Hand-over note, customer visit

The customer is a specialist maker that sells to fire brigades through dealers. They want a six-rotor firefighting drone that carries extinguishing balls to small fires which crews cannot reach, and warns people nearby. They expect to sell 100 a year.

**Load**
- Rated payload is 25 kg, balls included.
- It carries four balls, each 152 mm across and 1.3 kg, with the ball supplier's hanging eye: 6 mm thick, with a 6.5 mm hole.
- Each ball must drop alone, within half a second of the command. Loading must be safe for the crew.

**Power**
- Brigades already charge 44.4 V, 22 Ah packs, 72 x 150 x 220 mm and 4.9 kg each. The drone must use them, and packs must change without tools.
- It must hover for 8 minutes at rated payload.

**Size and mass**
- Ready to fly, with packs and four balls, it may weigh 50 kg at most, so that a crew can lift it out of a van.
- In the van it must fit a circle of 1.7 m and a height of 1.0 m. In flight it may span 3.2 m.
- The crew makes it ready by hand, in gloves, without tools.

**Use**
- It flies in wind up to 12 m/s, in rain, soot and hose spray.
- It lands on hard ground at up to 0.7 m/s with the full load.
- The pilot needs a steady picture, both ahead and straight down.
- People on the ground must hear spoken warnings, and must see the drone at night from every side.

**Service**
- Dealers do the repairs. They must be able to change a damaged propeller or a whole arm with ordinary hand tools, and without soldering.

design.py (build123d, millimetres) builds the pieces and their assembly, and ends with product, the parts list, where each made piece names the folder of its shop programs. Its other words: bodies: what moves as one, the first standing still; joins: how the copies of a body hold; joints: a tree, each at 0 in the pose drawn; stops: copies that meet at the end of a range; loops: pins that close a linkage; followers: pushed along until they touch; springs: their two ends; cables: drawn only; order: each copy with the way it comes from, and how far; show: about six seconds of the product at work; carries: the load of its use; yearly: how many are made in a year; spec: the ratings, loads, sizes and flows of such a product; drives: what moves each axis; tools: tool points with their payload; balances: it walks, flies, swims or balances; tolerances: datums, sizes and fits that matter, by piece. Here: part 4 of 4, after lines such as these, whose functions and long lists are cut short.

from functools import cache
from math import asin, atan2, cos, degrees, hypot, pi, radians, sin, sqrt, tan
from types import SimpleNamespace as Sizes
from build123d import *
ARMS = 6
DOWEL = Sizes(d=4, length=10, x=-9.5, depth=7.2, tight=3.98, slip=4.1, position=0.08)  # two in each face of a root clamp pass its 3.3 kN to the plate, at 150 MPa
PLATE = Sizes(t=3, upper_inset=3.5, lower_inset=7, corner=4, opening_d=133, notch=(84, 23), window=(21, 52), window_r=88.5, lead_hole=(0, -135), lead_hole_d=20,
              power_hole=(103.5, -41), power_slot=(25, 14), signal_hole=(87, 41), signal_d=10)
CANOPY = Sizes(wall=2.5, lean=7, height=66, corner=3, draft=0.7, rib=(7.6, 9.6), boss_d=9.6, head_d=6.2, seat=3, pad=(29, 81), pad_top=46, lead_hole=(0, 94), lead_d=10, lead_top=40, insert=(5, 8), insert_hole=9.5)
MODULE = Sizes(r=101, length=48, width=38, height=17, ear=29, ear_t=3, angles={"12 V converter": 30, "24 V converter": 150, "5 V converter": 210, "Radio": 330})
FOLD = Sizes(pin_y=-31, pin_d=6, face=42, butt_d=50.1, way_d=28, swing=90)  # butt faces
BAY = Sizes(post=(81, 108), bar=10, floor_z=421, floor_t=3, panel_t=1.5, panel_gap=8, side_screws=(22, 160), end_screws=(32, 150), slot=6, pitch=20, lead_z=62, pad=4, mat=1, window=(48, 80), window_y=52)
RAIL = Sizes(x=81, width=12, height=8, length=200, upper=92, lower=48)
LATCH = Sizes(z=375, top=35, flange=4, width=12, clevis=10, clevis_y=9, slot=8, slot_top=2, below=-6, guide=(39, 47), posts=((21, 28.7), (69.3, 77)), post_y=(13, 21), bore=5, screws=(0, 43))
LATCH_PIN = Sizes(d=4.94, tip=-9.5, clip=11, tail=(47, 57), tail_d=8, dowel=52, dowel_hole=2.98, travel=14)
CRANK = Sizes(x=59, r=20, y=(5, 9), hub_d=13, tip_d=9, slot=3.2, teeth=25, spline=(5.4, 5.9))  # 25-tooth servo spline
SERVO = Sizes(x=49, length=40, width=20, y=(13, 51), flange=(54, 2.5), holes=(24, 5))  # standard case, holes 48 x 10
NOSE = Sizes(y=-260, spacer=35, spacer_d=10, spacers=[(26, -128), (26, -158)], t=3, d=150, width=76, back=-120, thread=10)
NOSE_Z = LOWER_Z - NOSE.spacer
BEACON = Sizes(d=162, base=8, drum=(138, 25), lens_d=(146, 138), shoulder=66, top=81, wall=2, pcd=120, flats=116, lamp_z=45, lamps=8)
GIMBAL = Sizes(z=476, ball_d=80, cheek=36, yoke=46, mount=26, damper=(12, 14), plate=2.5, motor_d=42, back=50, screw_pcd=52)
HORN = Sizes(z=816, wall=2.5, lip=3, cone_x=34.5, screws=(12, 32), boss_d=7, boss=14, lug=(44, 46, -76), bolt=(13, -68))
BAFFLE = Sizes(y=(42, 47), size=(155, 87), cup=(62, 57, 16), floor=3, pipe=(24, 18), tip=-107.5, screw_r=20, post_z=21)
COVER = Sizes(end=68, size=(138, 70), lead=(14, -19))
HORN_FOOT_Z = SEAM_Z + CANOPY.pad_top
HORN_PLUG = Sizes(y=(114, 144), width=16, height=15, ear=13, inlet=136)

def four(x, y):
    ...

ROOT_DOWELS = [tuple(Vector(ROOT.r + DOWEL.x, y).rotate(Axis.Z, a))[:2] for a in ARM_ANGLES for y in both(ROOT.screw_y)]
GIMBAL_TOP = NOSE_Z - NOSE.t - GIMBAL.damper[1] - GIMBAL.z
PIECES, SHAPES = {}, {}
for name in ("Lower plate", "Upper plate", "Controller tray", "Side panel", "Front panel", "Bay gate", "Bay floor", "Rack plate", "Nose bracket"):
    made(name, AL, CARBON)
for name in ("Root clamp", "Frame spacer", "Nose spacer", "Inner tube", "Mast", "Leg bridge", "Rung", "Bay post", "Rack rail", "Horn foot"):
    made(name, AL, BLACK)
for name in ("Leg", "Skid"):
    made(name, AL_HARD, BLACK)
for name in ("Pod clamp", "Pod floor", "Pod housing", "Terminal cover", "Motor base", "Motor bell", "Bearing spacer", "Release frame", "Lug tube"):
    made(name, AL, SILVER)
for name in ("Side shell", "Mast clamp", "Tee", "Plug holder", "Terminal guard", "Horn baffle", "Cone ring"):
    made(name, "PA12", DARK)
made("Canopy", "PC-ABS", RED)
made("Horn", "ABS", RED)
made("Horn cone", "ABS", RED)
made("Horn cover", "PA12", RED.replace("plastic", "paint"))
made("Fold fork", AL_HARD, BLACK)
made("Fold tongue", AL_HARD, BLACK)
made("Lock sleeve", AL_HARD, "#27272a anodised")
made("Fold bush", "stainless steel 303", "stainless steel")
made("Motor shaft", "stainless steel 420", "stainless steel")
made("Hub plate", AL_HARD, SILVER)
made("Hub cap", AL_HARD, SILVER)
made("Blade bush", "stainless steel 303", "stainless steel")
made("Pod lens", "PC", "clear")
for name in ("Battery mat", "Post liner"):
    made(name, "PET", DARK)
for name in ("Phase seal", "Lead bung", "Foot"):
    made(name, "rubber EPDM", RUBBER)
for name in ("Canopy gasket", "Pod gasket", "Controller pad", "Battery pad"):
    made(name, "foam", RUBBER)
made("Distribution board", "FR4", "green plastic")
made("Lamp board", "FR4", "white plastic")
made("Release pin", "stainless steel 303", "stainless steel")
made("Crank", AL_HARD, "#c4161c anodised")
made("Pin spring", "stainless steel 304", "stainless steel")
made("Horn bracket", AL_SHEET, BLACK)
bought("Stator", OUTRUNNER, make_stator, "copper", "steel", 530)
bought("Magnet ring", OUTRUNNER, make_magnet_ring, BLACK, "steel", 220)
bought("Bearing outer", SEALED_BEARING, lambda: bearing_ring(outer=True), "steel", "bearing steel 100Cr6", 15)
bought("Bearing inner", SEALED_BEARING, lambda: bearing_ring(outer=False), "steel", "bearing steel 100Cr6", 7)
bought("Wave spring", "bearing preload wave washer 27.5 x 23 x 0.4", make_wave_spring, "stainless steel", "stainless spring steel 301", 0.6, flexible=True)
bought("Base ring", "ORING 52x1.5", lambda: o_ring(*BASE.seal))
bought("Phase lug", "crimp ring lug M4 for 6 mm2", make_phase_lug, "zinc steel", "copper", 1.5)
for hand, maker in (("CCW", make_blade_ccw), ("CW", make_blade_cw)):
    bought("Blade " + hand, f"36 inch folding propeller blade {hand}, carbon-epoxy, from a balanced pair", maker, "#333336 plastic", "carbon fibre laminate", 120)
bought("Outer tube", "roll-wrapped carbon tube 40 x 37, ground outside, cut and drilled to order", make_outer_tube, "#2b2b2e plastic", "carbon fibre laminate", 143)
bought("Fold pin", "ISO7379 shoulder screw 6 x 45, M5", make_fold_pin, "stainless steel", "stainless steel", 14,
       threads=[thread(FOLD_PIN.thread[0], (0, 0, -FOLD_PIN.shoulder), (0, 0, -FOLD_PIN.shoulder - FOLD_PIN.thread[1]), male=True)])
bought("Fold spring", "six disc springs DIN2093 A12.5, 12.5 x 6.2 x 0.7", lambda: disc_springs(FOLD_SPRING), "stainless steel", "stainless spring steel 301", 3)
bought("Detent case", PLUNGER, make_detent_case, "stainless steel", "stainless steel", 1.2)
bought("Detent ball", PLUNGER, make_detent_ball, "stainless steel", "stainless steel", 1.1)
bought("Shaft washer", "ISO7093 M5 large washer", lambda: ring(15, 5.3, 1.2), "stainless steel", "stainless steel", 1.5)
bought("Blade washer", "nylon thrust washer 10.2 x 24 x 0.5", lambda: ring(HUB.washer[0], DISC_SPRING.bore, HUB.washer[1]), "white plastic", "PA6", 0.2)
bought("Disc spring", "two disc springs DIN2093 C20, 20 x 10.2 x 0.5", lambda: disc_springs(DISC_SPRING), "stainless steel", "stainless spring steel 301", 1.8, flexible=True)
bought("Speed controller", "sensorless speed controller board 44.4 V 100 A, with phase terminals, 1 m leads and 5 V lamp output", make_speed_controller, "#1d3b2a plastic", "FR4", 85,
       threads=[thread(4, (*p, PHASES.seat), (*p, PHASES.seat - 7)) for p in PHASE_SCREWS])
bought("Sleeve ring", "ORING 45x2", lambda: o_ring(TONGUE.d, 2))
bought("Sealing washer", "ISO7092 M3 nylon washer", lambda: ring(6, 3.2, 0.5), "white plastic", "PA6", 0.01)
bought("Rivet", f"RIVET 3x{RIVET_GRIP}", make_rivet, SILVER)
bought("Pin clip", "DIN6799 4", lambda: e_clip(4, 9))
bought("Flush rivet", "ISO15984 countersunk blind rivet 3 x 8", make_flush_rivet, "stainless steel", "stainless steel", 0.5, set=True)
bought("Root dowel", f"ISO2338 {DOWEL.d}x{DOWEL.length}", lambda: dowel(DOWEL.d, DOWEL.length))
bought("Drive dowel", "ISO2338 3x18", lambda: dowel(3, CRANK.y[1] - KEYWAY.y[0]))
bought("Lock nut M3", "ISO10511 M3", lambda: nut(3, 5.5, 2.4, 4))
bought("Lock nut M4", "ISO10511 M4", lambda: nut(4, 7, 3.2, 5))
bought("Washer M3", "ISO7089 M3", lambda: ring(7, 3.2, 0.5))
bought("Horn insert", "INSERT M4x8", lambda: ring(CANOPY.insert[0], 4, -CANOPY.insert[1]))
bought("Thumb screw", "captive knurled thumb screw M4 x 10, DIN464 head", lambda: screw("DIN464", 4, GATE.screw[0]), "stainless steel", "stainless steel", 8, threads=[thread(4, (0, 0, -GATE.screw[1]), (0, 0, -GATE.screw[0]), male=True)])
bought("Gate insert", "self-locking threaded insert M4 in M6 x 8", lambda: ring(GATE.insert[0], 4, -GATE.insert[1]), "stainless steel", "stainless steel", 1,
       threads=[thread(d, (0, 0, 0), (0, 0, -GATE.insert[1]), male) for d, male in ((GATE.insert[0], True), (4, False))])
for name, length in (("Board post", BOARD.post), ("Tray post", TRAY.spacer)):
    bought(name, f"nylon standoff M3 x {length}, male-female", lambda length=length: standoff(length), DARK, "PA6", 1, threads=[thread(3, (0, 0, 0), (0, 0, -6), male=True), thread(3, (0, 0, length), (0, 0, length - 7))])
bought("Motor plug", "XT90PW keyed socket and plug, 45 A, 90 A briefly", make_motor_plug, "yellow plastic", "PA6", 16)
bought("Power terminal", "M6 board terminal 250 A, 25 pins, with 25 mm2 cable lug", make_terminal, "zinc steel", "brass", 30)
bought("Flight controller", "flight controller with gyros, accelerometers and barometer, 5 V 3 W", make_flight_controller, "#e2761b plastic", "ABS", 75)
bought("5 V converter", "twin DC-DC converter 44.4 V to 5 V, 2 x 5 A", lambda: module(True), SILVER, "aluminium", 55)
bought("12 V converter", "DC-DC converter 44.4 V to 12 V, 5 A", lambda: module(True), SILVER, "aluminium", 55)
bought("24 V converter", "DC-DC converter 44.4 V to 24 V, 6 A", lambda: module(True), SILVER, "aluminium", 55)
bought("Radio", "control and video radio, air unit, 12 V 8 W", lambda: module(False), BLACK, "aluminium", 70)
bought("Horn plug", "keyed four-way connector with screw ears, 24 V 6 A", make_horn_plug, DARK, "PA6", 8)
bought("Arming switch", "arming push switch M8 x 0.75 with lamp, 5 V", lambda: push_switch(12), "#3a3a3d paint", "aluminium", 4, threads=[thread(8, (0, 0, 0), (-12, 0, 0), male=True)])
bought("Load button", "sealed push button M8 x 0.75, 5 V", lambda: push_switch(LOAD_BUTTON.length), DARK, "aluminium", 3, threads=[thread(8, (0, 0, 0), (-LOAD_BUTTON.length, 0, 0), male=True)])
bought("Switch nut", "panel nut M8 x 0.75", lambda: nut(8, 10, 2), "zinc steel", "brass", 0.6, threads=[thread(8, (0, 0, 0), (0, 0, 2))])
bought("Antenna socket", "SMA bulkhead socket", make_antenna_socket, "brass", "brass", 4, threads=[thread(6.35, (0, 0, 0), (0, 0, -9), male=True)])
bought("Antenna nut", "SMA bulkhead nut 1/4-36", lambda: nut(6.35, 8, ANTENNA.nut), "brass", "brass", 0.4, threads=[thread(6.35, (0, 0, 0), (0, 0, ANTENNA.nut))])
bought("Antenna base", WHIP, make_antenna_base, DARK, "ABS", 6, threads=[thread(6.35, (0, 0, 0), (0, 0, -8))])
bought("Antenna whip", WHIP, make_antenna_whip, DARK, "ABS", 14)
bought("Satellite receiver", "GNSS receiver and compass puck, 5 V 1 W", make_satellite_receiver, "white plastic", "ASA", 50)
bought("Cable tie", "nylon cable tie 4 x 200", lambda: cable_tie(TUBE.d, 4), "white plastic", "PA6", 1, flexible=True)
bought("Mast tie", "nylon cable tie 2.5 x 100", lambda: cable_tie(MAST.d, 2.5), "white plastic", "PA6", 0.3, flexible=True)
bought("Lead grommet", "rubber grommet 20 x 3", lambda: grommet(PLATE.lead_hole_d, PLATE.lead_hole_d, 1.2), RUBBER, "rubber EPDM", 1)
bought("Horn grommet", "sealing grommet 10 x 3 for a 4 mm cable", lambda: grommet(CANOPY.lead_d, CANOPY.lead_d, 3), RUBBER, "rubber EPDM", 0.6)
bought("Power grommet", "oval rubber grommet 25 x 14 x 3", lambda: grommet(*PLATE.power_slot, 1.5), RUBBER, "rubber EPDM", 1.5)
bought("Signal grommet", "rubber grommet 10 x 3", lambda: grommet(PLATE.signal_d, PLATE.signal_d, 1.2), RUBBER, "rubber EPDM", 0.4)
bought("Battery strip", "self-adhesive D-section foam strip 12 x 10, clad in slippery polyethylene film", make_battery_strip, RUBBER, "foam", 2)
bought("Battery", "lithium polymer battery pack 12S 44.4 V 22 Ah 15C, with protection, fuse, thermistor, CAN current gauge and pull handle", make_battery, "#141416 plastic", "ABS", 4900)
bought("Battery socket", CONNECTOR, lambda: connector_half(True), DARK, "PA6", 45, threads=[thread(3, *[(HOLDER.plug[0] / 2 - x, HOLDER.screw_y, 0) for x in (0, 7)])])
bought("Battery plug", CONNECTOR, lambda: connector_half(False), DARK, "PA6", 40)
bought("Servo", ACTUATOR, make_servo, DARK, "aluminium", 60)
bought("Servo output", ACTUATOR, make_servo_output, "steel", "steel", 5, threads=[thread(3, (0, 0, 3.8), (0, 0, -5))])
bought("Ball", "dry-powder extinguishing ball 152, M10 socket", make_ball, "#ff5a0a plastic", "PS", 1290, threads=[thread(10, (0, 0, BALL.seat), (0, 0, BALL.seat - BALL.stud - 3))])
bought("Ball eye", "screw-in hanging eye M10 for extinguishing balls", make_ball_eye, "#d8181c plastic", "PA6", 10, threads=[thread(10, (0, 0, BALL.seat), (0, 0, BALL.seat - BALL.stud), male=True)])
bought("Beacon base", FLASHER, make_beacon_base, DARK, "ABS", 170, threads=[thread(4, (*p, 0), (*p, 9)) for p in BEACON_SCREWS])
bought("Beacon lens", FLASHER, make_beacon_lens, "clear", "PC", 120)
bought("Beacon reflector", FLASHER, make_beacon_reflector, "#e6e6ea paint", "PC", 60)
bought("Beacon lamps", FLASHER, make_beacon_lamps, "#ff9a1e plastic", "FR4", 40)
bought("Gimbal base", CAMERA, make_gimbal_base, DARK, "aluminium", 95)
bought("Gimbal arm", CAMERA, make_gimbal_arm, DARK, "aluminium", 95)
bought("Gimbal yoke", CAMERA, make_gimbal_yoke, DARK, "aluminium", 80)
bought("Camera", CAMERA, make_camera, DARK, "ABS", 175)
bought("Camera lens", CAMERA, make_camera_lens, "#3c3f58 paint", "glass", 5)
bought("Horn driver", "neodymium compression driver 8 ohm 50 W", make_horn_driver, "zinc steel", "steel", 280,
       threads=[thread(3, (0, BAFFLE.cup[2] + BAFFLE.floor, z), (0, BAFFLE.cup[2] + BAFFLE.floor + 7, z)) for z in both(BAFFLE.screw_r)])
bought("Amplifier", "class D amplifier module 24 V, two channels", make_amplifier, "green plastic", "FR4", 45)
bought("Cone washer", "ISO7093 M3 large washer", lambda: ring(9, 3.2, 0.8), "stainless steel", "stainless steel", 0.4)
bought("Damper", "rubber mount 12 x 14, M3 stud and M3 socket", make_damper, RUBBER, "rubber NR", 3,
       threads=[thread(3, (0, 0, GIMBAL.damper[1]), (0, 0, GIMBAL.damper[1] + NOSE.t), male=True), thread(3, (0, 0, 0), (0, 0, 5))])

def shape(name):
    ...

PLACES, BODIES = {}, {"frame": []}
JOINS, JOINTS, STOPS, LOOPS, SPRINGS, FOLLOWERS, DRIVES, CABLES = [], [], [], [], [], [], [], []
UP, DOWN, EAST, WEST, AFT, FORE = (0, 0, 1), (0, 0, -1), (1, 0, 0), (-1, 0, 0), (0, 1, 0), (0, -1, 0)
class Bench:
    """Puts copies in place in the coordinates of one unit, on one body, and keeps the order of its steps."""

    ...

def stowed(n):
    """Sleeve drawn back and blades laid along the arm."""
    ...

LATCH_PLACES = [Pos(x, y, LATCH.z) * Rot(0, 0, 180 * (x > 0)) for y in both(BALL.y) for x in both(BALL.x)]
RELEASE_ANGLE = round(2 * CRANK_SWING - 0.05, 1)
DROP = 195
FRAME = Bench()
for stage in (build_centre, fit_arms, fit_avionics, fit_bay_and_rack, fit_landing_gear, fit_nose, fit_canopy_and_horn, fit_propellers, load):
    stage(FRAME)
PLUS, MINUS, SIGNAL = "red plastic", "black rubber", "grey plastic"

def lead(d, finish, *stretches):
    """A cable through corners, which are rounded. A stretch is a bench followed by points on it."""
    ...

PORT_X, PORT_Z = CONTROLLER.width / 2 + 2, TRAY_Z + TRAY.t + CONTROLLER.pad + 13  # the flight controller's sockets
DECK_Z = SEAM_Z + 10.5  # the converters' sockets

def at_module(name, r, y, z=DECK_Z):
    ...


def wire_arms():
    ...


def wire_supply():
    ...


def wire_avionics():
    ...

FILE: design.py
def wire_payload():
    flank, (_, hole_y), (_, horn_y) = MODULE.width / 2, PLATE.lead_hole, CANOPY.lead_hole
    horn = Bench(Pos(0, 0, HORN.z))
    side, inlet, (x, z) = HORN_PLUG.width / 2, HORN_PLUG.inlet, COVER.lead
    lead(3.5, PLUS, (FRAME, at_module("24 V converter", 100, -flank), (-62, horn_y, DECK_Z), (-24, inlet, DECK_Z), (-side, inlet, DECK_Z)))
    lead(2.5, SIGNAL, (FRAME, at_module("Radio", 82, flank), at_module("Radio", 82, flank + 12), (50, 12, DECK_Z + 8), (46, 100, DECK_Z + 8), (24, inlet, DECK_Z), (side, inlet, DECK_Z)))
    loop = [(0, horn_y + 2, DECK_Z), (66, horn_y + 20, DECK_Z), (66, horn_y - 14, DECK_Z)]  # the canopy lifts 130 before the plug is pulled
    lead(4, MINUS, (FRAME, (0, HORN_PLUG.y[0], DECK_Z), *loop, (0, horn_y, DECK_Z + 6), (0, horn_y, HORN_FOOT_Z + 36)), (horn, (x, horn_y - 4, z), (x, BAFFLE.y[1] + 5.6, z)))
    for s, z in four(1, 11):
        lead(1.8, PLUS if z > 0 else MINUS, (horn, (s * 22, BAFFLE.y[1] + 9, z), (s * 31, BAFFLE.y[1] + 9, z), (s * 31, BAFFLE.cup[2] + BAFFLE.floor + 26, z)))
    low = NOSE_Z + 4
    lead(3, MINUS, (FRAME, at_module("24 V converter", MODULE_FACE, 11), (-54, 8, DECK_Z + 6), (-44, -70, DECK_Z + 4), (-3.5, hole_y - 3.5, DECK_Z + 4), (-3.5, hole_y - 3.5, low), (-3.5, NOSE.y + BEACON.d / 2, low)))
    socket_z = GIMBAL.z + GIMBAL_TOP - 5.5
    for name, s in (("12 V converter", -1), ("Radio", 1)):
        x, y = 2 + 2 * s, hole_y - 4 + s
        lead(3, MINUS, (FRAME, at_module(name, 90, -flank), at_module(name, 88, -flank - 12), *[(38, -64, DECK_Z + 16)] * (s < 0), (x, y, DECK_Z + 2), (x, y, socket_z), (x, NOSE.y + GIMBAL.mount + 8, socket_z)))
    gap_z = BAY.floor_z - RAIL.height / 2
    for k, place in enumerate(LATCH_PLACES):
        end = Bench(place).point(SERVO.x + SERVO.length / 2, SERVO.y[1] - 5, CRANK.r)
        s, row = (1 if end[0] > 0 else -1), k // 2
        x, y, port_y = s * (4.5 - 3 * row), hole_y + 2 + 2 * row, -28 - 3 * row
        run_z = end[2] - 3 * row
        lead(2.2, MINUS, (FRAME, (s * PORT_X, port_y, PORT_Z + 3), (s * (36 - 3 * row), port_y, PORT_Z + 3), (s * (36 - 3 * row), -70, PORT_Z + 3), (x, y, PORT_Z + 3), (x, y, gap_z + 8),
                          *([(x, y, run_z), (x, end[1], run_z)] if end[1] > y + 20 else [(x, end[1], run_z)]), (end[0], end[1], run_z)))


MODULE_FACE = MODULE.r - MODULE.length / 2 - 1.5
for loom in (wire_arms, wire_supply, wire_avionics, wire_payload):
    loom()

if __name__ == "__main__":
    def copies(name):
        return [place * shape(name) for place in PLACES[name]]

    assembly = Compound(children=[
        *copies("Lower plate"),  # Lower plate
        *copies("Power grommet"),  # Power grommet
        *copies("Signal grommet"),  # Signal grommet
        *copies("Lead grommet"),  # Lead grommet
        *copies("Frame spacer"),  # Frame spacer
        *copies("Countersunk screw M3x10"),  # Countersunk screw M3x10
        *copies("Bay post"),  # Bay post
        *copies("Cap screw M4x12"),  # Cap screw M4x12
        *copies("Nose spacer"),  # Nose spacer
        *copies("Leg bridge"),  # Leg bridge
        *copies("Battery strip"),  # Battery strip
        *copies("Button screw M4x10"),  # Button screw M4x10
        *copies("Root clamp"),  # Root clamp
        *copies("Root dowel"),  # Root dowel
        *copies("Antenna socket"),  # Antenna socket
        *copies("Antenna nut"),  # Antenna nut
        *copies("Side shell"),  # Side shell
        *copies("Arming switch"),  # Arming switch
        *copies("Switch nut"),  # Switch nut
        *copies("Fold fork"),  # Fold fork
        *copies("Detent case"),  # Detent case
        *copies("Detent ball"),  # Detent ball
        *copies("Inner tube"),  # Inner tube
        *copies("Lead bung"),  # Lead bung
        *copies("Rivet"),  # Rivet
        *copies("Button screw M3x6"),  # Button screw M3x6
        *copies("Fold tongue"),  # Fold tongue
        *copies("Outer tube"),  # Outer tube
        *copies("Flush rivet"),  # Flush rivet
        *copies("Fold bush"),  # Fold bush
        *copies("Fold spring"),  # Fold spring
        *copies("Fold pin"),  # Fold pin
        *copies("Lock sleeve"),  # Lock sleeve
        *copies("Sleeve ring"),  # Sleeve ring
        *copies("Motor base"),  # Motor base
        *copies("Bearing outer"),  # Bearing outer
        *copies("Bearing inner"),  # Bearing inner
        *copies("Bearing spacer"),  # Bearing spacer
        *copies("Wave spring"),  # Wave spring
        *copies("Stator"),  # Stator
        *copies("Motor bell"),  # Motor bell
        *copies("Magnet ring"),  # Magnet ring
        *copies("Motor shaft"),  # Motor shaft
        *copies("Shaft washer"),  # Shaft washer
        *copies("Cap screw M5x10"),  # Cap screw M5x10
        *copies("Base ring"),  # Base ring
        *copies("Pod housing"),  # Pod housing
        *copies("Button screw M4x12"),  # Button screw M4x12
        *copies("Pod gasket"),  # Pod gasket
        *copies("Pod floor"),  # Pod floor
        *copies("Speed controller"),  # Speed controller
        *copies("Pod clamp"),  # Pod clamp
        *copies("Cap screw M4x16"),  # Cap screw M4x16
        *copies("Phase seal"),  # Phase seal
        *copies("Phase lug"),  # Phase lug
        *copies("Button screw M4x6"),  # Button screw M4x6
        *copies("Terminal cover"),  # Terminal cover
        *copies("Sealing washer"),  # Sealing washer
        *copies("Cap screw M3x14"),  # Cap screw M3x14
        *copies("Set screw M4x4"),  # Set screw M4x4
        *copies("Button screw M4x14"),  # Button screw M4x14
        *copies("Pod lens"),  # Pod lens
        *copies("Lamp board"),  # Lamp board
        *copies("Set screw M5x6"),  # Set screw M5x6
        *copies("Cap screw M4x20"),  # Cap screw M4x20
        *copies("Mast clamp"),  # Mast clamp
        *copies("Button screw M3x20"),  # Button screw M3x20
        *copies("Lock nut M3"),  # Lock nut M3
        *copies("Mast"),  # Mast
        *copies("Satellite receiver"),  # Satellite receiver
        *copies("Mast tie"),  # Mast tie
        *copies("Cable tie"),  # Cable tie
        *copies("Board post"),  # Board post
        *copies("Distribution board"),  # Distribution board
        *copies("Motor plug"),  # Motor plug
        *copies("Terminal guard"),  # Terminal guard
        *copies("Power terminal"),  # Power terminal
        *copies("Tray post"),  # Tray post
        *copies("Controller tray"),  # Controller tray
        *copies("Button screw M3x8"),  # Button screw M3x8
        *copies("Controller pad"),  # Controller pad
        *copies("Flight controller"),  # Flight controller
        *copies("Upper plate"),  # Upper plate
        *copies("12 V converter"),  # 12 V converter
        *copies("24 V converter"),  # 24 V converter
        *copies("5 V converter"),  # 5 V converter
        *copies("Radio"),  # Radio
        *copies("Horn plug"),  # Horn plug
        *copies("Canopy gasket"),  # Canopy gasket
        *copies("Post liner"),  # Post liner
        *copies("Side panel"),  # Side panel
        *copies("Load button"),  # Load button
        *copies("Front panel"),  # Front panel
        *copies("Battery pad"),  # Battery pad
        *copies("Gate insert"),  # Gate insert
        *copies("Bay floor"),  # Bay floor
        *copies("Rack rail"),  # Rack rail
        *copies("Battery mat"),  # Battery mat
        *copies("Rack plate"),  # Rack plate
        *copies("Release frame"),  # Release frame
        *copies("Servo"),  # Servo
        *copies("Servo output"),  # Servo output
        *copies("Button screw M3x10"),  # Button screw M3x10
        *copies("Crank"),  # Crank
        *copies("Washer M3"),  # Washer M3
        *copies("Pin spring"),  # Pin spring
        *copies("Ball eye"),  # Ball eye
        *copies("Release pin"),  # Release pin
        *copies("Pin clip"),  # Pin clip
        *copies("Drive dowel"),  # Drive dowel
        *copies("Skid"),  # Skid
        *copies("Tee"),  # Tee
        *copies("Leg"),  # Leg
        *copies("Foot"),  # Foot
        *copies("Rung"),  # Rung
        *copies("Button screw M3x16"),  # Button screw M3x16
        *copies("Plug holder"),  # Plug holder
        *copies("Battery socket"),  # Battery socket
        *copies("Battery plug"),  # Battery plug
        *copies("Button screw M4x35"),  # Button screw M4x35
        *copies("Lock nut M4"),  # Lock nut M4
        *copies("Nose bracket"),  # Nose bracket
        *copies("Beacon base"),  # Beacon base
        *copies("Beacon lens"),  # Beacon lens
        *copies("Beacon reflector"),  # Beacon reflector
        *copies("Beacon lamps"),  # Beacon lamps
        *copies("Damper"),  # Damper
        *copies("Gimbal base"),  # Gimbal base
        *copies("Gimbal arm"),  # Gimbal arm
        *copies("Gimbal yoke"),  # Gimbal yoke
        *copies("Camera"),  # Camera
        *copies("Camera lens"),  # Camera lens
        *copies("Antenna base"),  # Antenna base
        *copies("Antenna whip"),  # Antenna whip
        *copies("Canopy"),  # Canopy
        *copies("Horn grommet"),  # Horn grommet
        *copies("Horn insert"),  # Horn insert
        *copies("Horn foot"),  # Horn foot
        *copies("Horn bracket"),  # Horn bracket
        *copies("Horn baffle"),  # Horn baffle
        *copies("Horn driver"),  # Horn driver
        *copies("Horn cone"),  # Horn cone
        *copies("Cone ring"),  # Cone ring
        *copies("Cone washer"),  # Cone washer
        *copies("Tapping screw 2.9x16"),  # Tapping screw 2.9x16
        *copies("Amplifier"),  # Amplifier
        *copies("Tapping screw 2.9x9.5"),  # Tapping screw 2.9x9.5
        *copies("Horn"),  # Horn
        *copies("Lug tube"),  # Lug tube
        *copies("Horn cover"),  # Horn cover
        *copies("Tapping screw 2.9x19"),  # Tapping screw 2.9x19
        *copies("Cap screw M4x55"),  # Cap screw M4x55
        *copies("Cap screw M3x12"),  # Cap screw M3x12
        *copies("Hub plate"),  # Hub plate
        *copies("Blade bush"),  # Blade bush
        *copies("Blade washer"),  # Blade washer
        *copies("Blade CCW"),  # Blade CCW
        *copies("Disc spring"),  # Disc spring
        *copies("Hub cap"),  # Hub cap
        *copies("Button screw M5x12"),  # Button screw M5x12
        *copies("Blade CW"),  # Blade CW
        *copies("Battery"),  # Battery
        *copies("Bay gate"),  # Bay gate
        *copies("Thumb screw"),  # Thumb screw
        *copies("Ball"),  # Ball
    ])

SPIN = {f"rotor {n}": 1 if n % 2 else -1 for n in range(1, ARMS + 1)}


def flying(turns, seconds, moves):
    return {"move": {**{rotor: 360 * turns * sense for rotor, sense in SPIN.items()}, **moves}, "seconds": seconds, "steady": True}


product = {
    "name": "Hexarotor firefighting drone",
    "yearly": 100,
    "pieces": PIECES,
    "bodies": BODIES,
    "joins": JOINS,
    "joints": JOINTS,
    "stops": STOPS,
    "loops": LOOPS,
    "springs": SPRINGS,
    "followers": FOLLOWERS,
    "drives": DRIVES,
    "tools": [{"on": "Rack plate-1", "at": [0, 0, LATCH.z + LATCH.top], "payload_kg": 25}],
    "carries": [{"on": ["Rack plate-1"], "newtons": 250}],
    "balances": True,
    # One bushed jig places the dowel holes of both plates.
    "tolerances": {plate: {"features": [{"at": [x, y, PLATE.t / 2], "size": "H7", "position": DOWEL.position} for x, y in ROOT_DOWELS]} for plate in ("Lower plate", "Upper plate")},
    # Rails
    #   44.4 V: two 12S 22 Ah packs (330 A each) in parallel, each by 25 mm2 leads, a 250 A anti-spark plug on a rear leg and 250 A terminals to the distribution board; 260 A lasting, 500 A briefly. Unplugging isolates everything.
    #     With 5 A for the converters, the heaviest hover takes 6 x 35 + 5 = 215 A, which one pack can carry alone; rated torque takes 6 x 42 + 5 = 257 A, and full thrust 6 x 82 + 5 = 497 A.
    #   5 V, 2 x 5 A: converter on a fused board output; one feed for the flight controller, one for its servo rail.
    #   12 V, 5 A: converter on a fused board output; radio and gimbal camera.
    #   24 V, 6 A: converter on a fused board output; beacon and amplifier.
    # Loads
    #   Rotor motors 1 to 6: three sleeved 6 mm2 winding ends, screwed to the 100 A controller under each pod's cover, sensorless and without brake; the controller's two 10 AWG leads run through the arm to an XT90 socket (42 A lasting, 82 A at most), and its PWM lead to the flight controller.
    #   Lamp boards 1 to 6: a two-core lead from the pod's controller.
    #   Release servos 1 to 4: three-core leads from the flight controller, down the front of the bay; their potentiometers are inside.
    #   Gimbal motors and encoders: the unit's own driver; one lead for 12 V, one to the radio for video and control.
    #   Horn drivers: two leads each from the amplifier, whose four-core lead takes 24 V and the radio's sound from a plug under the canopy.
    #   Satellite receiver and compass, the board's voltage signal, each pack's current gauge (CAN, through its plug's signal pins), and the radio: one lead each to the flight controller; two coaxial leads to the whips.
    #   Arming switch: a lead to the flight controller's safety input, which cuts all six motor signals and blocks the radio's drop command; the servos stay powered.
    #   Load buttons 1 to 4: a two-core lead each to the flight controller. Only while the arming switch is on safe, each opens its own latch for as long as it is pressed.
    "cables": CABLES,
    "order": FRAME.steps,  # each controller's leads are fed through clamp and arm as its pod goes on, and then get their plugs
    "show": [
        flying(3, 1.2, {"camera yaw": 35, "camera pitch": -30, "camera roll": 25}),
        flying(6, 1.2, {"camera yaw": 0, "camera pitch": -70, "camera roll": 0}),
        flying(7, 0.4, {"release 1": RELEASE_ANGLE, "release 4": RELEASE_ANGLE}),
        flying(8, 0.4, {"drop 1": DROP, "drop 4": DROP}),
        flying(9, 0.4, {"release 2": RELEASE_ANGLE, "release 3": RELEASE_ANGLE}),
        flying(10, 0.4, {"drop 2": DROP, "drop 3": DROP}),
        flying(11, 0.6, {"camera pitch": 0}),
        {"move": {joint: value for n in range(1, ARMS + 1) for joint, value in stowed(n).items()}, "seconds": 1},
        {"move": {f"fold {n}": FOLD.swing for n in range(1, ARMS + 1)}, "seconds": 1.2},
    ],
    "spec": {
        "grams": 38000,
        "volts": 44.4,
        "loads": [{"on": "Hub plate-1", "newtons": 200, "way": list(UP)}],
        "work": [{"drive": "release 1", "by": "motor", "out": "pin 1", "travel": LATCH_PIN.travel, "newtons": 10, "rated": 700}],
    },
}
